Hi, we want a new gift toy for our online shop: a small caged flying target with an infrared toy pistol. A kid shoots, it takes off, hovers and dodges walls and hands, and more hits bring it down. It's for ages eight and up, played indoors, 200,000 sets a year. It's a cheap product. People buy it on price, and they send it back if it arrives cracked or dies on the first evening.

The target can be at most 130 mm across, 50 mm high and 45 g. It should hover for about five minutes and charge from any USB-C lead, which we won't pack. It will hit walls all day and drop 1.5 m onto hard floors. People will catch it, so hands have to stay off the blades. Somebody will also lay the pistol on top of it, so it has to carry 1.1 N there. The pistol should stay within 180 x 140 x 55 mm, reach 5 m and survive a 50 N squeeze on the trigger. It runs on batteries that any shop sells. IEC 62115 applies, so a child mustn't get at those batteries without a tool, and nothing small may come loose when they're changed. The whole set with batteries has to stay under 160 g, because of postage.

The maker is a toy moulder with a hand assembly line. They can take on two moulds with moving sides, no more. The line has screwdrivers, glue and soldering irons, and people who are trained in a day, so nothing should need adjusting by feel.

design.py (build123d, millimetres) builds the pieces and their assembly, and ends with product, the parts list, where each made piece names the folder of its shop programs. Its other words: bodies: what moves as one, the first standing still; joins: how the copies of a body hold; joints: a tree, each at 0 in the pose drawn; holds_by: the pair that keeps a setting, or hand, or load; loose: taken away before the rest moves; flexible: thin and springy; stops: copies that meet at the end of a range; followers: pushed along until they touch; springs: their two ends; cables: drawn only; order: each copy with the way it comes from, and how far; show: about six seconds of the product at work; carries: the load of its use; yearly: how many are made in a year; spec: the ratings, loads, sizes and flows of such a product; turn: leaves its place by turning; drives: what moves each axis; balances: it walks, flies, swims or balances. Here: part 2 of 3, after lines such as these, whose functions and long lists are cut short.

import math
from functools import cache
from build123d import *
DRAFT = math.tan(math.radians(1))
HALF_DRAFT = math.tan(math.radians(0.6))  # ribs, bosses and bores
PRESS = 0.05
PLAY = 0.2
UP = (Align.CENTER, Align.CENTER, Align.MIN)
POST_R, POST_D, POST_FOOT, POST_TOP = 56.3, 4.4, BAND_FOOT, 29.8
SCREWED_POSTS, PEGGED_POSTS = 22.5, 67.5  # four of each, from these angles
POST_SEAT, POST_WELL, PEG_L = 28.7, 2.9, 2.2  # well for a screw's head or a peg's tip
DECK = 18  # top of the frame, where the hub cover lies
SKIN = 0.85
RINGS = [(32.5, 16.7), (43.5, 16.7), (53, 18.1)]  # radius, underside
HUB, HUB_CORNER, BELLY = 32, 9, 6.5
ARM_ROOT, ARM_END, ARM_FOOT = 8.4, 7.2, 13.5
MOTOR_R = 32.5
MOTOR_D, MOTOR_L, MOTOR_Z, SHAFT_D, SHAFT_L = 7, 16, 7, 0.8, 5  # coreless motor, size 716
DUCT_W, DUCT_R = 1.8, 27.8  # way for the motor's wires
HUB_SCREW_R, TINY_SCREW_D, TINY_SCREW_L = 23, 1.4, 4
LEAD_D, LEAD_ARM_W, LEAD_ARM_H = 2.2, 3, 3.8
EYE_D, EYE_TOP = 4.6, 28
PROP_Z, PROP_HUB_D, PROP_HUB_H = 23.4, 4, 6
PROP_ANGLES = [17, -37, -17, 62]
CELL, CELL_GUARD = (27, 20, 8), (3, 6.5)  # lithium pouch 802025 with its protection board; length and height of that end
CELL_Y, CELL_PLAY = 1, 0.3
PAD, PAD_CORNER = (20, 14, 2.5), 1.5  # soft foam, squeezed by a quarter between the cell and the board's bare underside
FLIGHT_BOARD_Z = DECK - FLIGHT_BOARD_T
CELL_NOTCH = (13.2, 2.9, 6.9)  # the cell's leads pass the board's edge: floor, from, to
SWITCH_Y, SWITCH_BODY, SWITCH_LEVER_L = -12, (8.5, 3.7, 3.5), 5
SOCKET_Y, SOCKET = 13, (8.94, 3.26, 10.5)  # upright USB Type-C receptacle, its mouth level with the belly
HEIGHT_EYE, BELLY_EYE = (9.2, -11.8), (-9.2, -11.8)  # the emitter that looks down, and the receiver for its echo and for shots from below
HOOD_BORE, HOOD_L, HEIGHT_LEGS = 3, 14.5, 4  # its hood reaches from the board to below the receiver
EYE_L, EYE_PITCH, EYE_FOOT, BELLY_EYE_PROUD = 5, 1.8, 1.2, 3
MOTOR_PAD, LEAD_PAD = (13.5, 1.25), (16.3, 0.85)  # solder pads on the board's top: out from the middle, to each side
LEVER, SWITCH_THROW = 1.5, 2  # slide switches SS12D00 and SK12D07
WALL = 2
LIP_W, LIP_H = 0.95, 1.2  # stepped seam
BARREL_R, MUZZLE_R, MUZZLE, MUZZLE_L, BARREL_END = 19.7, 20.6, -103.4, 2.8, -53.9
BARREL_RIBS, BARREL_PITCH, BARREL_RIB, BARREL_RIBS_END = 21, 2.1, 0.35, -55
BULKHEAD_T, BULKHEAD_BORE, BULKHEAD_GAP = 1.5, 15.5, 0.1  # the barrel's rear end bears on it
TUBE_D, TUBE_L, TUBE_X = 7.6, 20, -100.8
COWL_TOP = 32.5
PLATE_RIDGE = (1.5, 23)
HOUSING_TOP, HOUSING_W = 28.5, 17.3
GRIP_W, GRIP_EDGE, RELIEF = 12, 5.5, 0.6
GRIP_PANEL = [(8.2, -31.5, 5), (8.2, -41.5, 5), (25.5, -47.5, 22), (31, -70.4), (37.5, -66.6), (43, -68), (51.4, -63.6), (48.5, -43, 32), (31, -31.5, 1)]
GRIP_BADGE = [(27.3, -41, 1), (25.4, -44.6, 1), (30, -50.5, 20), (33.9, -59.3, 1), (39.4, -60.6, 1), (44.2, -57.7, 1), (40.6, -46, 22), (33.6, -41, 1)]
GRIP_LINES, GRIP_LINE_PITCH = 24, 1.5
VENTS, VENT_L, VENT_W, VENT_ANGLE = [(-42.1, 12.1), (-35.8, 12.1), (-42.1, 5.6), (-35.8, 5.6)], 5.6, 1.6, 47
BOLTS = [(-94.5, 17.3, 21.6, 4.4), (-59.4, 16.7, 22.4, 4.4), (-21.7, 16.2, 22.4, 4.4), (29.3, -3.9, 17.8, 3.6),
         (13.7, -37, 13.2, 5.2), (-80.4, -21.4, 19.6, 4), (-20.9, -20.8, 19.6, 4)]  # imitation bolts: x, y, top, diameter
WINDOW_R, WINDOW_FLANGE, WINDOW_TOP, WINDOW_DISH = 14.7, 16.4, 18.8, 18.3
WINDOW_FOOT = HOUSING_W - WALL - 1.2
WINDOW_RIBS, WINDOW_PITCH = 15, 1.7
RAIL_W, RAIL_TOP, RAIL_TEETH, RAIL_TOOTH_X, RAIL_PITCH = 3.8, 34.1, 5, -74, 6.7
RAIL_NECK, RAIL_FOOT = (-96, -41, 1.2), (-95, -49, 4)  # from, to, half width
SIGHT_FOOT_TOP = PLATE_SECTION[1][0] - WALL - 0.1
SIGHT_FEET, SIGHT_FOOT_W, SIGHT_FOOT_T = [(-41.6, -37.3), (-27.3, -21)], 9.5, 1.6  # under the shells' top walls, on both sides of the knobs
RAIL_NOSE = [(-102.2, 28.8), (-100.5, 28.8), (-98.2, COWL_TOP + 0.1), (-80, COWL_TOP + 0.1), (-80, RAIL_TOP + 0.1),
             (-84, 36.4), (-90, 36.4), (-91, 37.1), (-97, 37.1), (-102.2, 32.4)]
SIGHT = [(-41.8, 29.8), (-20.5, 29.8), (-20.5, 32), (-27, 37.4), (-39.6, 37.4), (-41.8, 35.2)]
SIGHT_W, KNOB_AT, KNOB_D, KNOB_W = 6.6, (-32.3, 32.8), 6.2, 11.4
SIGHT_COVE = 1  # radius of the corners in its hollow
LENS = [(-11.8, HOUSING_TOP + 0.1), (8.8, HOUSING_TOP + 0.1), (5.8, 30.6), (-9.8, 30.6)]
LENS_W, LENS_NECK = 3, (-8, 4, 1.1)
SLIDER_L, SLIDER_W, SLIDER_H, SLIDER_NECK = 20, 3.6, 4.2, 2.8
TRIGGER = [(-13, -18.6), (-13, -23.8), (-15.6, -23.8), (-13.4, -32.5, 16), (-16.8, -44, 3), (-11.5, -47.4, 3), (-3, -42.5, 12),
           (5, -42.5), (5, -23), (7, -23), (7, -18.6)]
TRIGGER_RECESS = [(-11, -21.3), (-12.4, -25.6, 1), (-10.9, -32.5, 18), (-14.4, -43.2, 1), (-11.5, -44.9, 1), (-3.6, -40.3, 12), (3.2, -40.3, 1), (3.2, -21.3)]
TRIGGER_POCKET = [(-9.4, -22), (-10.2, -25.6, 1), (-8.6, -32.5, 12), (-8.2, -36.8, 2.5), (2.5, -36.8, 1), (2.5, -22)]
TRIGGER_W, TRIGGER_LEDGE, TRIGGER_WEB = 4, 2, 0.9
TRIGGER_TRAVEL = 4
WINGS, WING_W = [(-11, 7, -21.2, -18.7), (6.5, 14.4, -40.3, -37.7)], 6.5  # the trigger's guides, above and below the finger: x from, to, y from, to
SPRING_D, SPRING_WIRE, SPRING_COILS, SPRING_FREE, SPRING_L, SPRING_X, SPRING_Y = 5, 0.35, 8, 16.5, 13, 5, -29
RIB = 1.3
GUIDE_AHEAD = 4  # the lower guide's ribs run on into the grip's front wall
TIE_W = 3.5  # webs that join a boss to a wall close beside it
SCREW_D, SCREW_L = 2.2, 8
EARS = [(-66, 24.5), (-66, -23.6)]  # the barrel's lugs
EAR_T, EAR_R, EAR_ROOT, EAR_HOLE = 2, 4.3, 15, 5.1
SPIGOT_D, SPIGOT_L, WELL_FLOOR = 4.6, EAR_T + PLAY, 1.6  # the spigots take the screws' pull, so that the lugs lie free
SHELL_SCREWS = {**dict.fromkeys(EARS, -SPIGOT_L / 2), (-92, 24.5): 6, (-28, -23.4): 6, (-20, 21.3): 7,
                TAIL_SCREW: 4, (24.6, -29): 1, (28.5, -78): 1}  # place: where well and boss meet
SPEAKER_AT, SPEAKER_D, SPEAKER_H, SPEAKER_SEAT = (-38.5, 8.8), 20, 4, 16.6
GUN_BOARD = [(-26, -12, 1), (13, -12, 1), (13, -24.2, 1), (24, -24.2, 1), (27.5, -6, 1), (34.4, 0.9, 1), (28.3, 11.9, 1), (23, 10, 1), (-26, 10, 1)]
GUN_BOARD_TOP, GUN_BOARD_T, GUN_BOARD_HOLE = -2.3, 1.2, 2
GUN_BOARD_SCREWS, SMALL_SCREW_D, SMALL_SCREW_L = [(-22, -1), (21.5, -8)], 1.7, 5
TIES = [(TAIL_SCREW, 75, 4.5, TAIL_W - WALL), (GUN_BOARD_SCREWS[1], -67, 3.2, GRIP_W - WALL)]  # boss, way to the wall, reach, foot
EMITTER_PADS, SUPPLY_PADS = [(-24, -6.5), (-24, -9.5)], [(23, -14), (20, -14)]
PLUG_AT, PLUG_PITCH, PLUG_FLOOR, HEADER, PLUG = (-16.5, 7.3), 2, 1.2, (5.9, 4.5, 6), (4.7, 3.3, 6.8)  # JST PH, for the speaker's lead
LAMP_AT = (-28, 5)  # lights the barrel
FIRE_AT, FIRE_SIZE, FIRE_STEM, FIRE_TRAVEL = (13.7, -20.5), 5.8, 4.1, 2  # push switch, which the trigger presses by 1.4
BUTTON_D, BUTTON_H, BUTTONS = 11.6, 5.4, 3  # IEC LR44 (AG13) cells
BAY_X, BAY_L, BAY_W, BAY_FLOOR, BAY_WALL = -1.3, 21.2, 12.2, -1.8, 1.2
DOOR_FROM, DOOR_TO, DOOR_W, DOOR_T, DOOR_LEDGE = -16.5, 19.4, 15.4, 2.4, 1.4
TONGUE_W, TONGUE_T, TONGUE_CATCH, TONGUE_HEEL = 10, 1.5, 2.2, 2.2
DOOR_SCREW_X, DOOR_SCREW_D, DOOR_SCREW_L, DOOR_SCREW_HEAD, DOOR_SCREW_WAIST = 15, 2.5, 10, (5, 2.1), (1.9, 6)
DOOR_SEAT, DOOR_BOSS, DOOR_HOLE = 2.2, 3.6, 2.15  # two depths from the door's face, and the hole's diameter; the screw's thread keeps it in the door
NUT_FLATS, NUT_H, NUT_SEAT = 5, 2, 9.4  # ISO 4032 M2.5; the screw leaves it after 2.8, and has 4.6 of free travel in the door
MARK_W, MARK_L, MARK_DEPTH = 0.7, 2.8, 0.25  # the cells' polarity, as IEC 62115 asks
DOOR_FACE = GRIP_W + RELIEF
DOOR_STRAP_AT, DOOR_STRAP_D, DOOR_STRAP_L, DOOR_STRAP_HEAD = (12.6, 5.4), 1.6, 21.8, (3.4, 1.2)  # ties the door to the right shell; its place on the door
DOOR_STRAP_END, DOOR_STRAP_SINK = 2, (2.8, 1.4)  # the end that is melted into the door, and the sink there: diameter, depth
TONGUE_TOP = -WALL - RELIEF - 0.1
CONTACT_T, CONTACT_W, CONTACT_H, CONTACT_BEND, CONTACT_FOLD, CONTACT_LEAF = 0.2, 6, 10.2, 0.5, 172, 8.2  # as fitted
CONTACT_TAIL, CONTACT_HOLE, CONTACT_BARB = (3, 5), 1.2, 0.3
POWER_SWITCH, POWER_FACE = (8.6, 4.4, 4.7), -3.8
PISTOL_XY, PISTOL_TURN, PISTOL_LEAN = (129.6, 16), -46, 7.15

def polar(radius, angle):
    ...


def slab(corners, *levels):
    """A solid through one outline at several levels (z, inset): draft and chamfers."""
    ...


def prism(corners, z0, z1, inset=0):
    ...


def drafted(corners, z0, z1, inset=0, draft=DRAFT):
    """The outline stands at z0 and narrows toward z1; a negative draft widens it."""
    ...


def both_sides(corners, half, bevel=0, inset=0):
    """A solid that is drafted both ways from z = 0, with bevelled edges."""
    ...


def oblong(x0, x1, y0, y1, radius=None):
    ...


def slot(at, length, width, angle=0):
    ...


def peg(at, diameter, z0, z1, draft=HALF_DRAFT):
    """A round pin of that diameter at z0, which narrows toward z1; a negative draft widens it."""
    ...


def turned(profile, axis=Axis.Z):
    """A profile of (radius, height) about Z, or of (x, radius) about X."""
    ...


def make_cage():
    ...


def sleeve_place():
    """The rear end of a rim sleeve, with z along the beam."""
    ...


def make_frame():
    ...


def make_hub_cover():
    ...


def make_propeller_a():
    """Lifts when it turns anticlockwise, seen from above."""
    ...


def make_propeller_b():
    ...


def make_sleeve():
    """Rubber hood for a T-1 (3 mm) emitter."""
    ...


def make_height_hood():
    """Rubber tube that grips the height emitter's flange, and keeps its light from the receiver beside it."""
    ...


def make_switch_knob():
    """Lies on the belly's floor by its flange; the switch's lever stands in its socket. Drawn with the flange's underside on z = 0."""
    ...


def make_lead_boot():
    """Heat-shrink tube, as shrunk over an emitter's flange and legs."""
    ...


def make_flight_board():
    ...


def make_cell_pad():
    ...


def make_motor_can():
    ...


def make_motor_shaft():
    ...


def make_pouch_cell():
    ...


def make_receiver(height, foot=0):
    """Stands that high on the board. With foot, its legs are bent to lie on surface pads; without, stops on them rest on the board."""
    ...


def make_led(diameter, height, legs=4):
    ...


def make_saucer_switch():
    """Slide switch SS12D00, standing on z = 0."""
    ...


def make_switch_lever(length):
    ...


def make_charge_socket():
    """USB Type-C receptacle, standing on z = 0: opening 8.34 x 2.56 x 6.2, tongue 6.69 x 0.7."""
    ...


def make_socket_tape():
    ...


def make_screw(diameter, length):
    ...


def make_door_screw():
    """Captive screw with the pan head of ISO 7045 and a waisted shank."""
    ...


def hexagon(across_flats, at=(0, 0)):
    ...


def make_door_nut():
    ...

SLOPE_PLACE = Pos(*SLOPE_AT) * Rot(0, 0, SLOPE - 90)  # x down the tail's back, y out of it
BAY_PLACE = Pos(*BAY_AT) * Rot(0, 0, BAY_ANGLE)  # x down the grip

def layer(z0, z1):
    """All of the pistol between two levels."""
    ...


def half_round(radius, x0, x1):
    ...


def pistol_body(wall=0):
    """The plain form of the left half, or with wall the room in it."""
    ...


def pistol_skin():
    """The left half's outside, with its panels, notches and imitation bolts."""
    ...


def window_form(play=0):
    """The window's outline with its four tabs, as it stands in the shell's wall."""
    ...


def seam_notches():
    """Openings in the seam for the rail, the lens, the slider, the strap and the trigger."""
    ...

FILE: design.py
@cache
def shell_room():
    return pistol_body(WALL).fuse(*seam_notches())


def shell_openings():
    """Window, speaker slots and the scoop for the sight's knob."""
    vents = [drafted(slot(at, VENT_L, VENT_W, VENT_ANGLE), 18, 25, 0, -DRAFT) for at in VENTS]
    return [window_form(0.1), peg(KNOB_AT, KNOB_D + PLAY, SIGHT_W - 1, 20, -DRAFT), *vents]


@cache
def bare_shell():
    with BuildPart() as part:
        add(pistol_skin())
        add(shell_room(), mode=Mode.SUBTRACT)
        add(shell_openings(), mode=Mode.SUBTRACT)
    return part.part


def within(features, wall=WALL / 2):
    """Bosses and ribs, ended inside the wall."""
    limit = pistol_body(wall).fuse(layer(-10, 0))
    return [s for f in features for s in (f & limit).solids()]


def tie(at, angle, reach, foot):
    """A web from the middle of a boss into the wall beside it."""
    return Pos(*at) * Rot(0, 0, angle) * drafted(oblong(0, reach, -TIE_W / 2, TIE_W / 2), foot, 24, 0, -HALF_DRAFT)


def trigger_ribs():
    """The guides in which the trigger's wings slide, with both stops, and the spring's seat."""
    top, guides = 18, []
    for (x0, x1, y0, y1), ahead, spare in zip(WINGS, (0, GUIDE_AHEAD), (0, 2 * PLAY)):
        way = oblong(x0 - ahead, x1 + TRIGGER_TRAVEL + spare, y0 - PLAY, y1 + PLAY)
        guides.append(drafted(way, TRIGGER_W + PLAY, top, -RIB, -HALF_DRAFT) - slab(way, (TRIGGER_W, 0), (WING_W + PLAY, 0), (top, 0.12)))
    end, side = SPRING_X + SPRING_L, SPRING_D / 2 + PLAY
    walls = drafted(oblong(end - 4, end + RIB, SPRING_Y - side - RIB, SPRING_Y + side + RIB), 0, top, 0, -HALF_DRAFT)
    hollow = drafted(oblong(end - 6, end, SPRING_Y - side, SPRING_Y + side), 0, top, 0, HALF_DRAFT)
    saddle = drafted(oblong(end - 3.9, end + 0.5, SPRING_Y - RIB / 2, SPRING_Y + RIB / 2), side, top, 0, -HALF_DRAFT)
    return [*guides, walls - hollow, saddle]


def bulkhead():
    """Half of the wall behind the barrel, which takes a blow on the muzzle."""
    front, reach = BARREL_END + BULKHEAD_GAP, BARREL_R + 2.5
    wall = drafted(oblong(front, front + BULKHEAD_T, -reach, reach), 0, 24, 0.15, -HALF_DRAFT)
    return wall - half_round(BULKHEAD_BORE, front - 1, front + BULKHEAD_T + 1)


def seam_tongue():
    """The inner half of the left shell's rim, drawn on into the right shell's rebate."""
    rim = bare_shell().faces().filter_by(Plane.XY).group_by(Axis.Z)[0]
    strips = [f for face in rim if (strip := face & pistol_body(WALL - LIP_W)) for f in strip.faces()]
    return [Solid.extrude(f, (0, 0, -LIP_H)) for f in strips if f.area > 3]


def seam_rebate():
    return pistol_body(WALL - LIP_W - 0.07) & layer(-1, LIP_H + 0.1)


def make_left_shell():
    with BuildPart() as part:
        add(bare_shell())
        add(seam_tongue())
        # Grip lines and badge
        field = prism(GRIP_PANEL, DOOR_FACE - 0.1, 15, 0.9) - peg(BOLTS[4][:2], BOLTS[4][3] + 2.4, 10, 16, 0)
        line = prism(oblong(0, 60, -33.6, -33), 10, 16)
        add([s for k in range(GRIP_LINES) for s in (field & Pos(0, -k * GRIP_LINE_PITCH) * line).solids()], mode=Mode.SUBTRACT)
        add(slab(GRIP_BADGE, (DOOR_FACE - 0.3, -0.4), (DOOR_FACE + 0.5, 0.3)))
        add(peg((40.8, -56.6), 1.3, DOOR_FACE - 0.2, 15, -DRAFT), mode=Mode.SUBTRACT)
        # Screw bosses, trigger ribs, bulkhead, the speaker's seat and the tube that backs the door's nut
        ends = [(at, z + SPIGOT_L * (at in EARS)) for at, z in SHELL_SCREWS.items()]
        seat = peg(SPEAKER_AT, SPEAKER_D + 3.2, SPEAKER_SEAT - 3, 24, -HALF_DRAFT).cut(
            peg(SPEAKER_AT, SPEAKER_D + 0.3, SPEAKER_SEAT - 3, SPEAKER_SEAT), peg(SPEAKER_AT, SPEAKER_D - 1.6, SPEAKER_SEAT, 24))
        add(within([*(peg(at, 5, z, 24, -HALF_DRAFT) for at, z in ends), *trigger_ribs(), bulkhead(), seat]))
        behind_nut = NUT_SEAT + NUT_H + PLAY - DOOR_FACE
        add(within([BAY_PLACE * (peg((DOOR_SCREW_X, 0), 5, behind_nut, GRIP_W, -HALF_DRAFT) - peg((DOOR_SCREW_X, 0), 3, behind_nut, GRIP_W))]))
        add(within([peg(at, 0.8 * SCREW_D, z, 24) for at, z in ends], WALL + 0.3), mode=Mode.SUBTRACT)
        add([peg(at, SCREW_D + 0.2, z, z + 0.4, 0.9) for at, z in ends], mode=Mode.SUBTRACT)
    return part.part


def door_outline():
    return oblong(DOOR_FROM, DOOR_TO, -DOOR_W / 2, DOOR_W / 2, 2.5)


def bay_outline():
    return oblong(BAY_X - BAY_L / 2, BAY_X + BAY_L / 2, -BAY_W / 2, BAY_W / 2, 0.5)


def polarity_marks(z0, z1, step=BUTTON_H):
    """A plus where the first cell's can lies, the outline of a cell, and a minus where the last one's cap lies."""
    bar = lambda x, y, length, width: prism(oblong(x - length / 2, x + length / 2, y - width / 2, y + width / 2), z0, z1)
    plus = bar(BAY_X - step, 0, MARK_L, MARK_W) + bar(BAY_X - step, 0, MARK_W, MARK_L)
    cell = bar(BAY_X - 0.4, 0, 3.2, 8) + bar(BAY_X + 0.4, 0, 3.2, 5) - bar(BAY_X - 0.4, 0, 3.2 - 2 * MARK_W, 8 - 2 * MARK_W)
    return [plus, cell, bar(BAY_X + step, 0, MARK_W, MARK_L)]


def tongue_room():
    """Under the wall at the door's upper end."""
    return drafted(oblong(DOOR_FROM - TONGUE_CATCH - 1, DOOR_FROM + 3.2, -TONGUE_W / 2 - 0.3, TONGUE_W / 2 + 0.3), GRIP_W - WALL, GRIP_W - WALL - 3, 0, -DRAFT)


def right_pockets():
    """Screw wells, and the battery bay with the door's recess, drawn on the left half."""
    ledge, cup = DOOR_FACE - DOOR_T, DOOR_FACE - DOOR_BOSS
    wells = [peg(at, 4.5, WELL_FLOOR - z, 25, -HALF_DRAFT) for at, z in SHELL_SCREWS.items()]
    bay = [
        drafted(door_outline(), ledge, 15, 0, -DRAFT),
        drafted(bay_outline(), BAY_FLOOR, ledge + 0.5, 0, -HALF_DRAFT),
        *polarity_marks(BAY_FLOOR - MARK_DEPTH, BAY_FLOOR + 0.5),
        peg((DOOR_SCREW_X, 0), DOOR_SCREW_HEAD[0] + 2.6, cup, ledge + 0.5, -DRAFT),
        prism(oblong(DOOR_FROM, DOOR_FROM + 3.2, -TONGUE_W / 2 - 0.3, TONGUE_W / 2 + 0.3), GRIP_W - WALL, 15),
        peg((DOOR_SCREW_X, 0), DOOR_SCREW_D + 2 * PLAY, DOOR_FACE - NUT_SEAT, cup + 0.5, -HALF_DRAFT),
        peg((DOOR_STRAP_AT[0], -DOOR_STRAP_AT[1]), DOOR_STRAP_END - PRESS, cup - DOOR_LEDGE - 0.5, ledge + 0.5, 0),
    ]
    for way in (-1, 1):
        end = BAY_X + way * BAY_L / 2
        bay.append(prism(oblong(*sorted((end, end - way * 0.6)), (PRESS - CONTACT_TAIL[0]) / 2, (CONTACT_TAIL[0] - PRESS) / 2), BAY_FLOOR - BAY_WALL, BAY_FLOOR + 0.5))
    return wells + [BAY_PLACE * s for s in bay]


def make_right_shell():
    """The far side: the left one's mirror image, with screw wells and the battery bay."""
    with BuildPart() as part:
        add(bare_shell())
        add(seam_rebate(), mode=Mode.SUBTRACT)
        tubes = [peg(at, 6.6, -z, 24, -HALF_DRAFT) for at, z in SHELL_SCREWS.items()]
        posts = [peg(at, 4, GUN_BOARD_T - GUN_BOARD_TOP, 24, -HALF_DRAFT) for at in GUN_BOARD_SCREWS]
        nut, mouth = DOOR_FACE - NUT_SEAT, DOOR_FACE - NUT_SEAT - NUT_H - 0.5
        bay = [drafted(bay_outline(), BAY_FLOOR - BAY_WALL, GRIP_W, -BAY_WALL, -HALF_DRAFT),
               drafted(door_outline(), DOOR_FACE - DOOR_T - DOOR_LEDGE, GRIP_W, -BAY_WALL, -DRAFT) - tongue_room(),
               peg((DOOR_SCREW_X, 0), DOOR_SCREW_HEAD[0] + 5, DOOR_FACE - DOOR_BOSS - DOOR_LEDGE, GRIP_W, -DRAFT),
               peg((DOOR_SCREW_X, 0), NUT_FLATS + 3, mouth, GRIP_W, -HALF_DRAFT),
               tie((DOOR_SCREW_X, 0), 180, DOOR_SCREW_X - BAY_X - (BAY_L + BAY_WALL) / 2, mouth)]
        add(within([*tubes, *posts, *(tie(*web) for web in TIES), *trigger_ribs(), bulkhead(), *(BAY_PLACE * s for s in bay)]))
        add([peg(at, SPIGOT_D, SPIGOT_L / 2, -SPIGOT_L / 2) for at in EARS])
        add(right_pockets(), mode=Mode.SUBTRACT)
        add(BAY_PLACE * slab(hexagon(NUT_FLATS - PRESS, (DOOR_SCREW_X, 0)), (nut, 0), (mouth + 0.5, 0), (mouth, -0.3)), mode=Mode.SUBTRACT)
        add([peg(at, SCREW_D + PLAY, -z - SPIGOT_L, WELL_FLOOR - z, 0) for at, z in SHELL_SCREWS.items()], mode=Mode.SUBTRACT)
        add(within([peg(at, 0.8 * SMALL_SCREW_D, GUN_BOARD_T - GUN_BOARD_TOP, 13.5) for at in GUN_BOARD_SCREWS], WALL + 0.3), mode=Mode.SUBTRACT)
        mirror(about=Plane.XY, mode=Mode.REPLACE)
    return part.part


def barrel_room():
    """The barrel's inside, with the socket for the emitter's tube."""
    bore = TUBE_D / 2 + 0.03
    return turned([(MUZZLE + 1, 0), (MUZZLE + 1, 2.8), (TUBE_X, 2.8), (TUBE_X, bore), (TUBE_X + 4.5, bore + 0.05), (TUBE_X + 5, bore + 0.3), (TUBE_X + 5, bore + 1.2),
                   (MUZZLE + 2, bore + 1.3), (MUZZLE + 2, BARREL_R - 2.1, 0.6), (BARREL_END, BARREL_R - 1.55), (BARREL_END, 0)], Axis.X)


def make_barrel():
    with BuildPart() as part:
        with BuildSketch():
            with BuildLine():
                root, first = BARREL_R - BARREL_RIB, BARREL_RIBS_END - BARREL_RIBS * BARREL_PITCH
                # The muzzle is dished inside its ring
                Polyline((BARREL_RIBS_END, root), (BARREL_END, root), (BARREL_END, 2.8), (MUZZLE + 0.6, 2.8), (MUZZLE + 0.6, MUZZLE_R - 2.6), (MUZZLE, MUZZLE_R - 2), (MUZZLE, MUZZLE_R - 0.6),
                         (MUZZLE + 0.6, MUZZLE_R), (MUZZLE + MUZZLE_L - 0.6, MUZZLE_R), (MUZZLE + MUZZLE_L, root), (first, root))
                for x in (first + k * BARREL_PITCH for k in range(BARREL_RIBS)):
                    ThreePointArc((x, root), (x + BARREL_PITCH / 2, BARREL_R), (x + BARREL_PITCH, root))
            make_face()
        revolve(axis=Axis.X)
        # Lugs that two of the shell's screws pass
        for x, y in EARS:
            foot, tip = math.copysign(root - 0.6, y), y + math.copysign(EAR_R, y)
            add(prism([(x - EAR_ROOT / 2, foot), (x + EAR_ROOT / 2, foot), (x + EAR_R - 1, tip, 3.5), (x - EAR_R + 1, tip, 3.5)], -EAR_T / 2, EAR_T / 2))
            add(peg((x, y), EAR_HOLE, -EAR_T, EAR_T, 0), mode=Mode.SUBTRACT)
        add(barrel_room(), mode=Mode.SUBTRACT)
    return part.part


def make_emitter_tube():
    """Narrows the beam of a T-1 3/4 (5 mm) emitter, which is glued in from z = 0."""
    bore = (5 + PLAY) / 2
    with BuildPart() as part:
        add(turned([(bore + 0.2, 0), (TUBE_D / 2 + 0.2, 0), (TUBE_D / 2, TUBE_L - 0.3), (TUBE_D / 2 - 0.3, TUBE_L),
                    (bore - 0.25, TUBE_L), (bore, 0.3)]))
    return part.part


def window_room():
    return peg((0, 0), 2 * (WINDOW_R - 1.3), WINDOW_FOOT, WINDOW_TOP - 1.7, 2 * DRAFT)


@cache
def make_left_window():
    inner, face = WINDOW_R - 1.7, WINDOW_TOP - 0.5
    with BuildPart() as part:
        add(window_form())
        add(peg((0, 0), 2 * WINDOW_FLANGE, WINDOW_FOOT, HOUSING_W - WALL, DRAFT))
        add(peg((0, 0), 2 * inner, face, WINDOW_TOP, -0.5), mode=Mode.SUBTRACT)
        with BuildPart(mode=Mode.PRIVATE) as ribs:
            with Locations((0, 0, face - 0.6)), GridLocations(WINDOW_PITCH, 1, WINDOW_RIBS, 1):
                Cylinder(WINDOW_PITCH / 2 - 0.02, 2 * WINDOW_R, rotation=(90, 0, 0))
            add(peg((0, 0), 2 * inner + 1, face - 0.4, WINDOW_TOP, 0), mode=Mode.INTERSECT)
        add(ribs.part)
        add(window_room(), mode=Mode.SUBTRACT)
    return part.part


def make_right_window():
    with BuildPart() as part:
        add(make_left_window())
        mirror(about=Plane.XY, mode=Mode.REPLACE)
    return part.part


def sight_room(start=SIGHT[0][1]):
    """The hollow under the rear sight."""
    top = SIGHT[3][1] - 1.7
    plane = Plane((0, top, 0), x_dir=(1, 0, 0), z_dir=(0, -1, 0))
    pocket = plane * drafted(oblong(-39.8, -22.4, 1.9 - SIGHT_W, SIGHT_W - 1.9), 0, top - start, 0, -DRAFT)
    pocket -= prism([(-27.6, top + 0.1), (-18, top - 8.8), (-18, top + 0.1)], -SIGHT_W, SIGHT_W)
    return pocket.solid().fillet(SIGHT_COVE, pocket.edges().filter_by(lambda edge: edge.center().Y > start + 0.1))


def make_top_rail():
    under = COWL_TOP + 0.1
    with BuildPart() as part:
        add(both_sides(oblong(-82, SIGHT[0][0] + 1.4, under, RAIL_TOP), RAIL_W, 0.3))
        flank = [(2.3, under + 0.1), (2.1, RAIL_TOP + 0.4), (1.3, RAIL_TOP + 1.4)]
        tooth = both_sides(flank + [(-x, y) for x, y in reversed(flank)], RAIL_W + 0.6, 0.7)
        add([Pos(RAIL_TOOTH_X + k * RAIL_PITCH, 0) * tooth for k in range(RAIL_TEETH)])
        add(both_sides(RAIL_NOSE, RAIL_W + 0.6, 0.6))
        add([drafted(slot((-91.5, 34.5), 13, 1.6), way * 1.2, way * (RAIL_W + 1), 0, -DRAFT) for way in (-1, 1)], mode=Mode.SUBTRACT)
        add(both_sides(SIGHT, SIGHT_W, 1.4))
        add(prism([(-34.2, 38.4), (-33.6, 36.7), (-32.4, 36.7), (-31.8, 38.4)], -SIGHT_W, SIGHT_W), mode=Mode.SUBTRACT)
        add([peg(KNOB_AT, KNOB_D, way * (SIGHT_W - 1.6), way * KNOB_W, DRAFT) for way in (-1, 1)])
        add([peg(KNOB_AT, KNOB_D - 2.6, way * (SIGHT_W + 0.6), way * (KNOB_W + 1), -2 * DRAFT) for way in (-1, 1)], mode=Mode.SUBTRACT)
        # Neck and feet, which the shells' top walls trap
        foot = COWL_TOP - WALL - 0.15
        add(both_sides(oblong(*RAIL_NECK[:2], foot - 0.5, under + 0.5), RAIL_NECK[2]))
        add(both_sides(oblong(*RAIL_FOOT[:2], foot - 1.2, foot), RAIL_FOOT[2]))
        add([both_sides(oblong(*span, SIGHT_FOOT_TOP - SIGHT_FOOT_T, SIGHT_FOOT_TOP), SIGHT_FOOT_W) for span in SIGHT_FEET])
        add([both_sides(oblong(*span, SIGHT_FOOT_TOP - 0.5, SIGHT[0][1] + 1.6), SIGHT_W - PLAY, 0, 0.1) for span in SIGHT_FEET])
        add(sight_room(SIGHT_FOOT_TOP - SIGHT_FOOT_T - 1), mode=Mode.SUBTRACT)
    return part.part


def make_top_lens():
    foot = HOUSING_TOP - WALL - 0.15
    with BuildPart() as part:
        add(both_sides(LENS, LENS_W, 0.6))
        add(both_sides(oblong(*LENS_NECK[:2], foot - 0.5, HOUSING_TOP + 0.6), LENS_NECK[2]))
        add(both_sides(oblong(LENS_NECK[0] - 1, LENS_NECK[1] - 2, foot - 1.2, foot), LENS_W))
    return part.part


def make_power_slider():
    half, foot = SLIDER_L / 2, -WALL - 0.15
    with BuildPart() as part:
        add(both_sides([(-half, 0.1), (half, 0.1), (half, 2.4), (half - 1.6, SLIDER_H), (4 - half, SLIDER_H), (-half, 1.6)], SLIDER_W, 0.7))
        add([drafted(slot((x, 2.1), 2.3, 1.5, 20), way * 1, way * (SLIDER_W + 1), 0, -DRAFT) for x in (-4.6, -1, 2.6, 6.2) for way in (-1, 1)], mode=Mode.SUBTRACT)
        # Neck, foot and the fork for the switch's lever
        add(both_sides(oblong(-SLIDER_NECK, SLIDER_NECK, foot - 0.5, 0.6), 2))
        add(both_sides(oblong(-5, 5, foot - 1.2, foot), SLIDER_W))
        add(prism(oblong(-(LEVER + PLAY) / 2, (LEVER + PLAY) / 2, foot - 2, -0.1), -SLIDER_W - 1, SLIDER_W + 1), mode=Mode.SUBTRACT)
    return part.part


def make_trigger():
    with BuildPart() as part:
        add(both_sides(TRIGGER, TRIGGER_W, 0.7))
        add([slab(TRIGGER_RECESS, (way * TRIGGER_LEDGE, 0.3), (way * TRIGGER_W, 0)) for way in (-1, 1)], mode=Mode.SUBTRACT)
        add([slab(TRIGGER_POCKET, (way * TRIGGER_WEB, 0.3), (way * TRIGGER_LEDGE, 0)) for way in (-1, 1)], mode=Mode.SUBTRACT)
        add([prism(slot((-4, -32.4), 5.6, 1.5, 50), -TRIGGER_W, TRIGGER_W), peg((-9.4, -39.2), 1.8, -TRIGGER_W, TRIGGER_W, 0)], mode=Mode.SUBTRACT)
        # Tail, wings that run in the shells' guides, and the spring's pin
        add(both_sides(oblong(SPRING_X - 1, *WINGS[1][1:]), TRIGGER_W, 0, -0.1))
        add([prism(oblong(*wing), way * (TRIGGER_W - 0.8), way * WING_W) for wing in WINGS for way in (-1, 1)])
        add(Pos(0, SPRING_Y) * turned([(SPRING_X - 1, 0), (SPRING_X - 1, 1.8), (SPRING_X + 3, 1.8), (SPRING_X + 3.6, 1.2), (SPRING_X + 3.7, 0)], Axis.X))
    return part.part


def make_trigger_spring():
    with BuildPart() as part:
        Cylinder(SPRING_D / 2, SPRING_L, align=UP)
        Cylinder(SPRING_D / 2 - SPRING_WIRE, SPRING_L, align=UP, mode=Mode.SUBTRACT)
    return part.part


def make_battery_door():
    """Drawn with its face on z = 0."""
    with BuildPart() as part:
        add(drafted(door_outline(), -DOOR_T, 0, 0.15))
        add(peg((DOOR_SCREW_X, 0), DOOR_SCREW_HEAD[0] + 2.2, -DOOR_T, -DOOR_BOSS, DRAFT))
        add([peg((DOOR_SCREW_X, 0), DOOR_SCREW_HEAD[0] + 2 * PLAY, -DOOR_SEAT, 1, -DRAFT), peg((DOOR_SCREW_X, 0), DOOR_HOLE, -DOOR_BOSS, 0, 0)], mode=Mode.SUBTRACT)
        add([peg(DOOR_STRAP_AT, DOOR_STRAP_END - PRESS, -DOOR_BOSS, 0, 0), peg(DOOR_STRAP_AT, DOOR_STRAP_SINK[0], -DOOR_STRAP_SINK[1], 1, 0)], mode=Mode.SUBTRACT)
        with BuildSketch(Plane.XZ):
            edge, tip, under = DOOR_FROM + 0.15, DOOR_FROM - TONGUE_CATCH, TONGUE_TOP - TONGUE_T
            Polygon((edge, -DOOR_T), (edge, TONGUE_TOP), (tip, TONGUE_TOP), (tip, under), (edge + 0.1, under), (edge + TONGUE_HEEL, -DOOR_T), align=None)
        extrude(amount=TONGUE_W / 2, both=True)
        add(polarity_marks(-MARK_DEPTH, 1), mode=Mode.SUBTRACT)
    return part.part


def make_door_strap():
    """Drawn as moulded, with the door's face on z = 0. A soldering iron melts its upper end into a head in the door's sink."""
    shank, end, (head, high) = DOOR_STRAP_D / 2, DOOR_STRAP_END / 2, DOOR_STRAP_HEAD
    with BuildPart() as part:
        add(turned([(0, -DOOR_STRAP_L), (head / 2, -DOOR_STRAP_L), (head / 2, high - DOOR_STRAP_L), (shank, high - DOOR_STRAP_L),
                    (shank, -DOOR_T - 1.8), (end, -DOOR_T - 1.2), (end, -0.1), (0, -0.1)]))
    return part.part


def contact_tail():
    """The solder tail, whose barbs lie behind the bay's floor: (down from the shoulders, across)."""
    half, length, behind = CONTACT_TAIL[0] / 2, CONTACT_TAIL[1], BAY_WALL + 0.2
    side = [(0, half), (behind, half), (behind, half + CONTACT_BARB), (behind + 0.4, half + CONTACT_BARB), (length, half - CONTACT_BARB)]
    return side + [(down, -across) for down, across in reversed(side)]


def make_battery_contact():
    """Its back lies on x = 0, its shoulders on z = 0; the folded leaf presses on the cells."""
    middle = CONTACT_BEND + CONTACT_T / 2
    with BuildPart() as part:
        with BuildSketch(Plane.XZ):
            with BuildLine():
                back = Line((CONTACT_T / 2, 0), (CONTACT_T / 2, CONTACT_H))
                fold = JernArc(back @ 1, back % 1, middle, -CONTACT_FOLD)
                PolarLine(fold @ 1, CONTACT_LEAF, direction=fold % 1)
            trace(line_width=CONTACT_T)
        extrude(amount=CONTACT_W / 2, both=True)
        with BuildSketch(Plane.YZ):
            Polygon(*[(across, -down) for down, across in contact_tail()], align=None)
            with Locations((0, 1.5 - CONTACT_TAIL[1])):
                Circle(CONTACT_HOLE / 2, mode=Mode.SUBTRACT)
        extrude(amount=CONTACT_T, dir=(1, 0, 0))
    return part.part


def make_pistol_board():
    with BuildPart() as part:
        add(prism(GUN_BOARD, 0, GUN_BOARD_T))
        with Locations(*[(x, y, GUN_BOARD_T) for x, y in GUN_BOARD_SCREWS]):
            Hole(GUN_BOARD_HOLE / 2)
    return part.part


def make_button_cell():
    with BuildPart() as part:
        add(turned([(0, 0), (BUTTON_D / 2, 0, 0.3), (BUTTON_D / 2, BUTTON_H - 0.6, 0.5), (4.5, BUTTON_H - 0.6), (4.4, BUTTON_H), (0, BUTTON_H)]))
    return part.part


def make_speaker():
    with BuildPart() as part:
        rim = SPEAKER_D / 2
        add(turned([(0, 0), (5, 0), (5, 1.4), (rim, 2), (rim, SPEAKER_H), (rim - 1, SPEAKER_H), (4, SPEAKER_H - 1), (0, SPEAKER_H - 0.5)]))
    return part.part


def make_speaker_socket():
    """Header JST B2B-PH-K, standing on z = 0, with the slot that keys its plug."""
    with BuildPart() as part:
        Box(*HEADER, align=UP)
        with Locations((0, 0, PLUG_FLOOR)):
            Box(PLUG[0] + 0.1, PLUG[1] + 0.1, HEADER[2], align=UP, mode=Mode.SUBTRACT)
            Box(1.2, HEADER[1], HEADER[2], align=(Align.CENTER, Align.MAX, Align.MIN), mode=Mode.SUBTRACT)
            with GridLocations(PLUG_PITCH, 1, 2, 1):
                Box(0.5, 0.5, 3.4, align=UP)
    return part.part


def make_speaker_plug():
    """Housing JST PHR-2 with its two crimped contacts, which grip the pins."""
    with BuildPart() as part:
        Box(*PLUG, align=UP)
        Box(1, HEADER[1] / 2, PLUG[2], align=(Align.CENTER, Align.MAX, Align.MIN))
        with GridLocations(PLUG_PITCH, 1, 2, 1):
            Box(0.5, 0.5 - PRESS, 3.6, align=UP, mode=Mode.SUBTRACT)
    return part.part


def make_fire_switch():
    """Its face lies on x = 0, its side on the board."""
    with BuildPart() as part:
        Box(FIRE_SIZE, FIRE_SIZE, FIRE_SIZE, align=(Align.MIN, Align.CENTER, Align.MIN))
        with Locations((0, 0, FIRE_SIZE / 2)):
            Box(2 * (2 + FIRE_TRAVEL), 2.6, 2.6, mode=Mode.SUBTRACT)
    return part.part


def make_fire_stem():
    with BuildPart() as part:
        with Locations((-FIRE_STEM, 0, FIRE_SIZE / 2)):
            Box(FIRE_STEM + 2, 2.5, 2.5, align=(Align.MIN, Align.CENTER, Align.CENTER))
    return part.part


def make_pistol_switch():
    """Slide switch SK12D07, lying on z = 0 with its lever toward +y."""
    with BuildPart() as part:
        Box(*POWER_SWITCH, align=(Align.CENTER, Align.MAX, Align.MIN))
        with Locations((0, 0, -GUN_BOARD_TOP)):
            Box(LEVER + SWITCH_THROW, 4, LEVER + 0.1, mode=Mode.SUBTRACT)
    return part.part

# ---- The set as it lies

def pistol_place():
    sin, cos = math.sin(math.radians(PISTOL_LEAN)), math.cos(math.radians(PISTOL_LEAN))
    return Pos(*PISTOL_XY, PLATE_RIDGE[1] * cos - PLATE_RIDGE[0] * sin) * Rot(0, 0, PISTOL_TURN) * Rot(PISTOL_LEAN, 0, 0)


GUN = pistol_place()
SLIDER = GUN * SLOPE_PLACE
BAY = GUN * BAY_PLACE
DOOR = BAY * Pos(0, 0, -DOOR_FACE) * Rot(180, 0, 0)
ROTORS = [Rot(0, 0, 90 * k) for k in range(4)]
BEAMS = [Rot(0, 0, 45 + 90 * k) for k in range(4)]
MOTORS = [turn * Pos(MOTOR_R, 0, MOTOR_Z) for turn in ROTORS]
PROPS = [Pos(*polar(MOTOR_R, 90 * k), PROP_Z) * Rot(0, 0, angle) for k, angle in enumerate(PROP_ANGLES)]
HUB_SCREWS = [turn * Pos(HUB_SCREW_R, 0, ARM_FOOT) for turn in ROTORS]
CAGE_SCREWS = [turn * Pos(*polar(POST_R, SCREWED_POSTS), POST_SEAT) for turn in ROTORS]
RIM_SLEEVES = [turn * sleeve_place() for turn in BEAMS]
RIM_EYES = [place * Pos(0, 0, -1) * Rot(0, 0, 90) for place in RIM_SLEEVES]
UNDER_BOARD = Pos(0, 0, FLIGHT_BOARD_Z) * Rot(180, 0, 0)
HOOD = Pos(*HEIGHT_EYE) * UNDER_BOARD * Rot(0, 0, 90)
LOWER_EYE = Pos(*BELLY_EYE) * UNDER_BOARD * Rot(0, 0, 45)
CONTACTS = [BAY * Pos(BAY_X, 0, -BAY_FLOOR) * Rot(180, 0, turn) * Pos(-BAY_L / 2, 0) for turn in (0, 180)]
FORWARD = Rot(0, -90, 0)

if __name__ == "__main__":
    can, shaft, prop_a, prop_b = make_motor_can(), make_motor_shaft(), make_propeller_a(), make_propeller_b()
    sleeve, boot, emitter, down_eye, big_led = make_sleeve(), make_lead_boot(), make_led(3, 5.2), make_led(3, 5.2, HEIGHT_LEGS), make_led(5, 8.6)
    tiny_screw, shell_screw, small_screw = make_screw(TINY_SCREW_D, TINY_SCREW_L), make_screw(SCREW_D, SCREW_L), make_screw(SMALL_SCREW_D, SMALL_SCREW_L)
    contact, button = make_battery_contact(), make_button_cell()
    assembly = Compound(children=[
        Location() * make_frame(),  # Lower frame-1
        Location() * make_cage(),  # Upper cage-1
        Location() * make_hub_cover(),  # Hub cover-1
        *[place * can for place in MOTORS],  # Motor can
        *[place * shaft for place in MOTORS],  # Motor shaft
        *[place * prop_b for place in PROPS[0::2]],  # Clockwise propeller
        *[place * prop_a for place in PROPS[1::2]],  # Anticlockwise propeller
        Pos(0, CELL_Y, BELLY + SKIN) * make_pouch_cell(),  # Flight cell-1
        Pos(0, CELL_Y, FLIGHT_BOARD_Z - PAD[2]) * make_cell_pad(),  # Cell pad-1
        Pos(0, 0, FLIGHT_BOARD_Z) * make_flight_board(),  # Flight board-1
        Pos(0, 0, DECK) * make_receiver(EYE_TOP - DECK, EYE_FOOT),  # Shot receiver-1
        Pos(0, SWITCH_Y) * UNDER_BOARD * make_saucer_switch(),  # Saucer switch-1
        Pos(-SWITCH_THROW / 2, SWITCH_Y, -1.5) * UNDER_BOARD * make_switch_lever(2 + SWITCH_LEVER_L),  # Saucer switch lever-1
        Pos(-SWITCH_THROW / 2, SWITCH_Y, BELLY + SKIN) * make_switch_knob(),  # Switch knob-1
        Pos(0, SOCKET_Y) * UNDER_BOARD * make_charge_socket(),  # Charging socket-1
        Pos(0, SOCKET_Y - SOCKET[1] / 2) * UNDER_BOARD * make_socket_tape(),  # Socket tape-1
        HOOD * Pos(0, 0, HEIGHT_LEGS) * down_eye,  # Height emitter-1
        HOOD * make_height_hood(),  # Height hood-1
        LOWER_EYE * make_receiver(FLIGHT_BOARD_Z - BELLY + BELLY_EYE_PROUD),  # Height receiver-1
        *[place * emitter for place in RIM_EYES],  # Rim emitter
        *[place * boot for place in RIM_EYES],  # Lead boot
        *[place * sleeve for place in RIM_SLEEVES],  # Sensor sleeve
        *[place * Rot(180, 0, 0) * tiny_screw for place in HUB_SCREWS + CAGE_SCREWS],  # Saucer screw
        GUN * make_right_shell(),  # Right shell-1
        GUN * make_left_shell(),  # Left shell-1
        GUN * make_barrel(),  # Barrel-1
        GUN * make_left_window(),  # Left window-1
        GUN * make_right_window(),  # Right window-1
        GUN * make_top_rail(),  # Top rail-1
        GUN * make_top_lens(),  # Top lens-1
        SLIDER * make_power_slider(),  # Power slider-1
        GUN * make_trigger(),  # Trigger-1
        GUN * Pos(SPRING_X, SPRING_Y) * Rot(0, 90, 0) * make_trigger_spring(),  # Trigger spring-1
        GUN * Pos(TUBE_X + TUBE_L, 0) * FORWARD * make_emitter_tube(),  # Emitter tube-1
        GUN * Pos(TUBE_X + TUBE_L + 1, 0) * FORWARD * Rot(0, 0, 90) * big_led,  # Shot emitter-1
        GUN * Pos(*LAMP_AT, GUN_BOARD_TOP + 0.25) * FORWARD * Rot(0, 0, 90) * big_led,  # Barrel lamp-1
        GUN * Pos(0, 0, GUN_BOARD_TOP - GUN_BOARD_T) * make_pistol_board(),  # Pistol board-1
        GUN * Pos(*FIRE_AT, GUN_BOARD_TOP) * make_fire_switch(),  # Trigger switch-1
        GUN * Pos(*FIRE_AT, GUN_BOARD_TOP) * make_fire_stem(),  # Trigger switch stem-1
        SLIDER * Pos(-SWITCH_THROW / 2, POWER_FACE, GUN_BOARD_TOP) * make_pistol_switch(),  # Pistol switch-1
        SLIDER * Pos(0, POWER_FACE - 2) * Rot(-90, 0, 0) * make_switch_lever(5),  # Pistol switch lever-1
        GUN * Pos(*SPEAKER_AT, SPEAKER_SEAT - SPEAKER_H) * make_speaker(),  # Speaker-1
        GUN * Pos(*PLUG_AT, GUN_BOARD_TOP) * make_speaker_socket(),  # Speaker socket-1
        GUN * Pos(*PLUG_AT, GUN_BOARD_TOP + PLUG_FLOOR) * make_speaker_plug(),  # Speaker plug-1
        DOOR * make_battery_door(),  # Battery door-1
        DOOR * Pos(*DOOR_STRAP_AT) * make_door_strap(),  # Door strap-1
        *[place * contact for place in CONTACTS],  # Battery contact
        *[BAY * Pos(BAY_X + (k - BUTTONS / 2) * BUTTON_H, 0, -BAY_FLOOR - BUTTON_D / 2) * Rot(0, 90, 0) * button for k in range(BUTTONS)],  # Button cell
        *[GUN * Pos(x, y, z - WELL_FLOOR) * Rot(180, 0, 0) * shell_screw for (x, y), z in SHELL_SCREWS.items()],  # Shell screw
        *[GUN * Pos(x, y, GUN_BOARD_TOP) * small_screw for x, y in GUN_BOARD_SCREWS],  # Small screw
        DOOR * Pos(DOOR_SCREW_X, 0, -DOOR_SEAT) * make_door_screw(),  # Door screw-1
        DOOR * Pos(DOOR_SCREW_X, 0, -NUT_SEAT - NUT_H) * make_door_nut(),  # Door nut-1
    ])


def at(place, x=0, y=0, z=0):
    return [round(v, 3) for v in (place * Pos(x, y, z)).position]


def way(place, x=0, y=0, z=0):
    return [round(v, 5) for v in ((place * Pos(x, y, z)).position - place.position).normalized()]


def copies(name, count, first=1):
    return [f"{name}-{k}" for k in range(first, first + count)]


def wire(body, place, diameter, colour, *stops):
    """A wire through stops (point, direction), given in the coordinates of place."""
    return {"d": diameter, "finish": f"{colour} plastic", "through": [[body, at(place, *point), way(place, *direction)] for point, direction in stops]}


def motor_wire(turn, side, spin):
    """Red on the plus pad turns a motor clockwise; the other two have their leads crossed."""
    channel, over = ARM_FOOT + SKIN + 0.8, DECK + 0.35
    return wire("saucer", turn, 0.6, "red" if side * spin < 0 else "blue",
                ((MOTOR_R - MOTOR_D / 2, 0.4 * side, MOTOR_Z + 0.3), (-0.4, 0, 1)), ((DUCT_R + 0.55, 0.4 * side, 13.3), (0, 0, 1)),
                ((26, 1.2 * side, channel + 0.6), (-1, 0.6 * side, 0)), ((HUB_SCREW_R, 2.15 * side, channel), (-1, 0, 0)),
                ((18.6, 1.7 * side, 16.6), (-1, -0.15 * side, 0.8)), ((15.2, MOTOR_PAD[1] * side, over), (-1, 0, 0)),
                ((MOTOR_PAD[0], MOTOR_PAD[1] * side, over - 0.05), (-1, 0, 0)))


def emitter_wire(turn, side):
    """One strand of the twisted pair that runs from the board through the clip to an emitter's leg."""
    strand, stops = LEAD_D / 2 - 0.05, []
    for k, radius in enumerate((22, 27, RINGS[0][0], 36.5), 1):
        across, up = polar(side * strand / 2, 90 * k)
        stops.append(((radius, across, DECK + LEAD_D / 2 + up), (1, -0.3 * up, 0.3 * across)))
    return wire("saucer", turn, strand, "black", ((LEAD_PAD[0], LEAD_PAD[1] * side, DECK + strand / 2), (1, 0, 0)), *stops,
                (at(sleeve_place(), y=side * strand / 2, z=-5), (1, 0, 0.15)))


def cell_wire(pad, offset, diameter, colour):
    """From the protection board up through the notch, and over onto its pad."""
    (floor, y0, y1), guard = CELL_NOTCH, BELLY + SKIN + CELL_GUARD[1]
    y = (y0 + y1) / 2 + offset
    return wire("saucer", Location(), diameter, colour, ((CELL[0] / 2 - 0.6, y, guard), (0.45, 0, 1)), ((floor + 0.7, y, FLIGHT_BOARD_Z), (0, 0, 1)),
                ((floor - 2, (y + pad[1]) / 2, DECK + 2), (-1, 0.2 * offset, 0)), ((pad[0] - 1, pad[1], DECK + diameter / 2), (-1, 0, -0.8)))


def speaker_wire(side, colour):
    """80 mm long, and laid in a loop: the left half lies beside the right one while it is plugged in."""
    x, y = PLUG_AT
    return wire("pistol", GUN, 0.9, colour, ((SPEAKER_AT[0] + 6, SPEAKER_AT[1] + 1.5 * side, SPEAKER_SEAT - SPEAKER_H + 1.5), (0, 0, -1)),
                ((-39, 9, 7 + 0.6 * side), (-1, 0, 0)), ((-48, -1, 7 + 0.6 * side), (0, -1, 0)), ((-37, -13, 7.5 + 0.6 * side), (1, 0, 0)),
                ((-21, -12, 8.5 + 0.6 * side), (1, 0.3, 0)), ((x - side, -3, 10.5), (0, 1, 0)), ((x - side, y - 4, 10.5), (0, 1, 0)),
                ((x - side * PLUG_PITCH / 2, y, GUN_BOARD_TOP + PLUG_FLOOR + PLUG[2]), (0, 0, -1)))


def pistol_wires():
    wires, down = [], (0, 0, -1)
    for k, colour in enumerate(("red", "black")):
        side = 1 - 2 * k
        wires.append(wire("pistol", GUN, 0.9, colour, ((TUBE_X + TUBE_L + 5, 1.25 * side, 0), (1, 0, 0)), ((-45, 1.25 * side - 4, 1), (1, -0.2, 0)),
                          ((-29, EMITTER_PADS[k][1], 2.5), (1, 0, 0)), ((*EMITTER_PADS[k], GUN_BOARD_TOP), down)))
        wires.append(speaker_wire(side, colour))
        tail = at(GUN.inverse() * CONTACTS[k], z=1.5 - CONTACT_TAIL[1])
        past_bay = [((36, -46, 6), (-0.3, 1, 0))] * k
        wires.append(wire("pistol", GUN, 0.9, colour, (tail, (0.2 * k, 1, 0.2)), *past_bay, ((28.6 + 0.6 * k, -28, 3.6 + 1.4 * k), (-0.15, 1, 0)),
                          ((24.5 - k, -18, 3 + 2 * k), (-0.6, 1, -0.1)), ((*SUPPLY_PADS[k], GUN_BOARD_TOP), down)))
    return wires


ORANGE, WHITE, BLACK, AMBER = "#ee8a12 plastic", "#f0eef4 plastic", "#17181c plastic", "#b87400 translucent plastic"
MOTOR = "coreless DC motor 716, 3.7 V 1.1 A, 55000 rpm unloaded, 1.1 ohm, either direction, shaft 0.8"
RECEIVER = "infrared receiver module 38 kHz, 3 V 0.003 W, domed"
SAUCER_SWITCH, PISTOL_SWITCH = "slide switch SS12D00 with detent, 0.5 A", "slide switch SK12D07 with detent, 0.5 A"
TRIGGER_SWITCH = "right-angle momentary push switch 5.8 x 5.8 with return spring, travel 2, 0.1 A"
PROPELLERS = ["Clockwise propeller-1", "Anticlockwise propeller-1", "Clockwise propeller-2", "Anticlockwise propeller-2"]
SPINS = [-1, 1, -1, 1]
ABOVE, BELOW, LEFT, RIGHT = [0, 0, 1], [0, 0, -1], way(GUN, z=1), way(GUN, z=-1)
FLIGHT_HEIGHT = 90


def spin(turns):
    return {f"rotor {k + 1}": 360 * turns * hand for k, hand in enumerate(SPINS)}


product = {
    "name": "Caged flying target with infrared pistol",
    "yearly": 200000,
    "pieces": {
        "Lower frame": {"folder": "lower_frame", "material": "PP", "finish": ORANGE},
        "Upper cage": {"folder": "upper_cage", "material": "PP", "finish": ORANGE},
        "Hub cover": {"folder": "hub_cover", "material": "PP", "finish": ORANGE},
        "Clockwise propeller": {"folder": "clockwise_propeller", "material": "PA6", "finish": BLACK},
        "Anticlockwise propeller": {"folder": "anticlockwise_propeller", "material": "PA6", "finish": BLACK},
        "Sensor sleeve": {"folder": "sensor_sleeve", "material": "rubber", "finish": "black rubber"},
        "Height hood": {"folder": "height_hood", "material": "rubber", "finish": "black rubber"},
        "Switch knob": {"folder": "switch_knob", "material": "PP", "finish": ORANGE},
        "Cell pad": {"folder": "cell_pad", "material": "foam", "finish": "black rubber"},
        "Flight board": {"folder": "flight_board", "material": "FR4", "finish": "green plastic"},
        "Motor can": {"bought": MOTOR, "material": "steel", "finish": "nickel", "grams": 2.65},
        "Motor shaft": {"bought": MOTOR, "material": "steel", "finish": "steel", "grams": 0.08},
        "Flight cell": {"bought": "lithium polymer cell 802025, 3.7 V 300 mAh 30C, 27 long with protection board and 10k thermistor, three leads",
                        "finish": "aluminium", "grams": 8},
        "Shot receiver": {"bought": f"{RECEIVER}, legs formed for surface pads", "finish": BLACK, "grams": 0.2},
        "Saucer switch": {"bought": SAUCER_SWITCH, "finish": "nickel", "grams": 0.25},
        "Saucer switch lever": {"bought": SAUCER_SWITCH, "finish": BLACK, "grams": 0.03},
        "Charging socket": {"bought": "USB Type-C socket, upright, 6 pins, 10.5 high, 3 A", "finish": "nickel", "grams": 0.7},
        "Socket tape": {"bought": "polyester insulating tape, 0.15 thick, self-adhesive", "finish": BLACK, "grams": 0.01},
        "Height emitter": {"bought": f"infrared LED 3 mm 940 nm, 100 mA in bursts, 0.03 W, legs formed with stops {HEIGHT_LEGS} below the flange", "finish": "clear", "grams": 0.1},
        "Height receiver": {"bought": f"{RECEIVER}, legs formed with stops {FLIGHT_BOARD_Z - BELLY + BELLY_EYE_PROUD - EYE_L:.1f} below the body", "finish": BLACK, "grams": 0.2},
        "Rim emitter": {"bought": "infrared LED 3 mm 940 nm 20 mA 0.03 W", "finish": "#3a3d48 plastic", "grams": 0.1},
        "Lead boot": {"bought": "heat-shrink tube 4/2 x 6", "material": "rubber", "finish": "black rubber", "grams": 0.03},
        "Saucer screw": {"bought": f"TAPPING {TINY_SCREW_D}x{TINY_SCREW_L}"},
        "Right shell": {"folder": "right_shell", "material": "ABS", "finish": WHITE},
        "Left shell": {"folder": "left_shell", "material": "ABS", "finish": WHITE},
        "Barrel": {"folder": "barrel", "material": "SAN", "finish": AMBER},
        "Left window": {"folder": "left_window", "material": "SAN", "finish": AMBER},
        "Right window": {"folder": "right_window", "material": "SAN", "finish": AMBER},
        "Top rail": {"folder": "top_rail", "material": "SAN", "finish": AMBER},
        "Top lens": {"folder": "top_lens", "material": "SAN", "finish": AMBER},
        "Power slider": {"folder": "power_slider", "material": "SAN", "finish": AMBER},
        "Trigger": {"folder": "trigger", "material": "ABS", "finish": WHITE},
        "Battery door": {"folder": "battery_door", "material": "ABS", "finish": WHITE},
        "Door strap": {"folder": "door_strap", "material": "PP", "finish": WHITE, "flexible": True},
        "Emitter tube": {"folder": "emitter_tube", "material": "ABS", "finish": BLACK},
        "Trigger spring": {"folder": "trigger_spring", "material": "spring steel", "finish": "steel"},
        "Battery contact": {"folder": "battery_contact", "material": "phosphor bronze", "finish": "nickel", "flexible": True},
        "Pistol board": {"folder": "pistol_board", "material": "FR4", "finish": "green plastic"},
        "Shot emitter": {"bought": "infrared LED 5 mm 940 nm 100 mA 0.15 W", "finish": "clear", "grams": 0.3},
        "Barrel lamp": {"bought": "LED 5", "finish": "clear"},
        "Trigger switch": {"bought": TRIGGER_SWITCH, "finish": BLACK, "grams": 0.3},
        "Trigger switch stem": {"bought": TRIGGER_SWITCH, "finish": "white plastic", "grams": 0.05},
        "Pistol switch": {"bought": PISTOL_SWITCH, "finish": "nickel", "grams": 0.4},
        "Pistol switch lever": {"bought": PISTOL_SWITCH, "finish": BLACK, "grams": 0.03},
        "Speaker": {"bought": "speaker 20 mm 32 ohm 0.25 W", "finish": "#4a4038 plastic", "grams": 2.4},
        "Speaker socket": {"bought": "socket JST B2B-PH-K, 2 poles, keyed, 2 A", "finish": "white plastic", "grams": 0.12},
        "Speaker plug": {"bought": "plug JST PHR-2, 2 poles, keyed, 2 A", "finish": "white plastic", "grams": 0.1},
        "Button cell": {"bought": "alkaline button cell LR44 (AG13) 1.5 V", "finish": "nickel", "grams": 2},
        "Shell screw": {"bought": f"TAPPING {SCREW_D}x{SCREW_L}"},
        "Small screw": {"bought": f"TAPPING {SMALL_SCREW_D}x{SMALL_SCREW_L}"},
        "Door screw": {"bought": f"captive pan head screw M{DOOR_SCREW_D} x {DOOR_SCREW_L} with waisted shank", "material": "steel", "finish": "zinc steel", "grams": 0.5,
                       "threads": [{"male": True, "d": DOOR_SCREW_D, "pitch": 0.45, "from": [0, 0, -DOOR_SCREW_WAIST[1]], "to": [0, 0, -DOOR_SCREW_L]}]},
        "Door nut": {"bought": f"ISO4032 M{DOOR_SCREW_D}"},
    },
    "bodies": {
        "pistol": ["Right shell-1"],
        "trigger": ["Trigger-1"],
        "switch stem": ["Trigger switch stem-1"],
        "slider": ["Power slider-1", "Pistol switch lever-1"],
        "saucer": ["Lower frame-1", "Upper cage-1", "Hub cover-1", "Flight cell-1", "Cell pad-1", "Flight board-1", "Shot receiver-1", "Saucer switch-1",
                   "Charging socket-1", "Socket tape-1", "Height emitter-1", "Height hood-1", "Height receiver-1", *copies("Motor can", 4),
                   *copies("Rim emitter", 4), *copies("Lead boot", 4), *copies("Sensor sleeve", 4), *copies("Saucer screw", 8)],
        "saucer lever": ["Saucer switch lever-1", "Switch knob-1"],
        **{f"rotor {k + 1}": [f"Motor shaft-{k + 1}", PROPELLERS[k]] for k in range(4)},
    },
    "joins": [
        *[[f"Motor can-{k}", seat, "press"] for k in range(1, 5) for seat in ("Lower frame-1", "Hub cover-1")],
        *[[PROPELLERS[k], f"Motor shaft-{k + 1}", "press"] for k in range(4)],
        *[[f"Sensor sleeve-{k}", "Lower frame-1", "press"] for k in range(1, 5)],
        *[[f"Sensor sleeve-{k}", f"Rim emitter-{k}", "press"] for k in range(1, 5)],
        *[[f"Lead boot-{k}", f"Rim emitter-{k}", "press"] for k in range(1, 5)],  # shrunk on by heat
        ["Height hood-1", "Height emitter-1", "press"],
        *[[name, "Flight board-1", "solder"] for name in ("Shot receiver-1", "Saucer switch-1", "Charging socket-1", "Height emitter-1", "Height receiver-1")],
        ["Cell pad-1", "Flight cell-1", "glue"],  # by its adhesive back
        ["Socket tape-1", "Charging socket-1", "glue"],  # likewise
        ["Left window-1", "Left shell-1", "glue"],
        ["Right window-1", "Right shell-1", "glue"],
        ["Speaker-1", "Left shell-1", "glue"],
        ["Emitter tube-1", "Barrel-1", "glue"],
        ["Shot emitter-1", "Emitter tube-1", "glue"],
        *[[name, "Right shell-1", "press"] for name in [*copies("Battery contact", 2), "Door nut-1", "Door strap-1"]],
        ["Door strap-1", "Battery door-1", "press"],  # then melted into its sink
        ["Speaker plug-1", "Speaker socket-1", "press"],
        *[[name, "Pistol board-1", "solder"] for name in ("Trigger switch-1", "Pistol switch-1", "Barrel lamp-1", "Speaker socket-1")],
    ],
    "joints": [
        {"name": "flight", "type": "slide", "on": "pistol", "moves": "saucer", "at": [0, 0, DECK], "axis": ABOVE, "range": [0, FLIGHT_HEIGHT], "loose": True},
        *[{"name": f"rotor {k + 1}", "type": "hinge", "on": "saucer", "moves": f"rotor {k + 1}", "at": at(place, z=MOTOR_L), "axis": ABOVE}
          for k, place in enumerate(MOTORS)],
        {"name": "saucer power", "type": "slide", "on": "saucer", "moves": "saucer lever", "at": [0, SWITCH_Y, FLIGHT_BOARD_Z - 2.5], "axis": [1, 0, 0],
         "range": [0, SWITCH_THROW], "holds_by": ["Saucer switch lever-1", "Saucer switch-1"]},
        {"name": "trigger", "type": "slide", "on": "pistol", "moves": "trigger", "at": at(GUN, 0, -20), "axis": way(GUN, 1), "range": [0, TRIGGER_TRAVEL]},
        {"name": "fire", "type": "slide", "on": "pistol", "moves": "switch stem", "at": at(GUN, *FIRE_AT, GUN_BOARD_TOP + FIRE_SIZE / 2),
         "axis": way(GUN, 1), "range": [0, FIRE_TRAVEL]},
        {"name": "pistol power", "type": "slide", "on": "pistol", "moves": "slider", "at": at(SLIDER), "axis": way(SLIDER, -1), "range": [0, SWITCH_THROW],
         "holds_by": ["Pistol switch lever-1", "Pistol switch-1"]},
    ],
    "stops": [
        *[{"joint": "trigger", "at": end, "between": ["Trigger-1", "Right shell-1"]} for end in (0, TRIGGER_TRAVEL)],
        *[{"joint": "pistol power", "at": end, "between": ["Pistol switch lever-1", "Pistol switch-1"]} for end in (0, SWITCH_THROW)],
        *[{"joint": "saucer power", "at": end, "between": ["Saucer switch lever-1", "Saucer switch-1"]} for end in (0, SWITCH_THROW)],
    ],
    "followers": [{"joint": "fire", "between": ["Trigger switch stem-1", "Trigger-1"], "toward": -1}],
    "springs": [{"copy": "Trigger spring-1", "from": ["trigger", at(GUN, SPRING_X, SPRING_Y)], "to": ["pistol", at(GUN, SPRING_X + SPRING_L, SPRING_Y)]}],
    # 0.62 mN m an ampere. A propeller lifts 20 gf at 38,000 rpm. With the cell's sag the saucer hovers at 26,000 rpm on 0.75 A a motor;
    # full throttle lifts 55 gf on 1.06 A a motor at 3.7 V, and 64 gf when the cell is full.
    "drives": [{"joint": f"rotor {k}", "by": [f"Motor can-{k}", f"Motor shaft-{k}"], "rated": 0.0006, "peak": 0.002, "speed": 228000, "brake": False}
               for k in range(1, 5)],
    "balances": True,
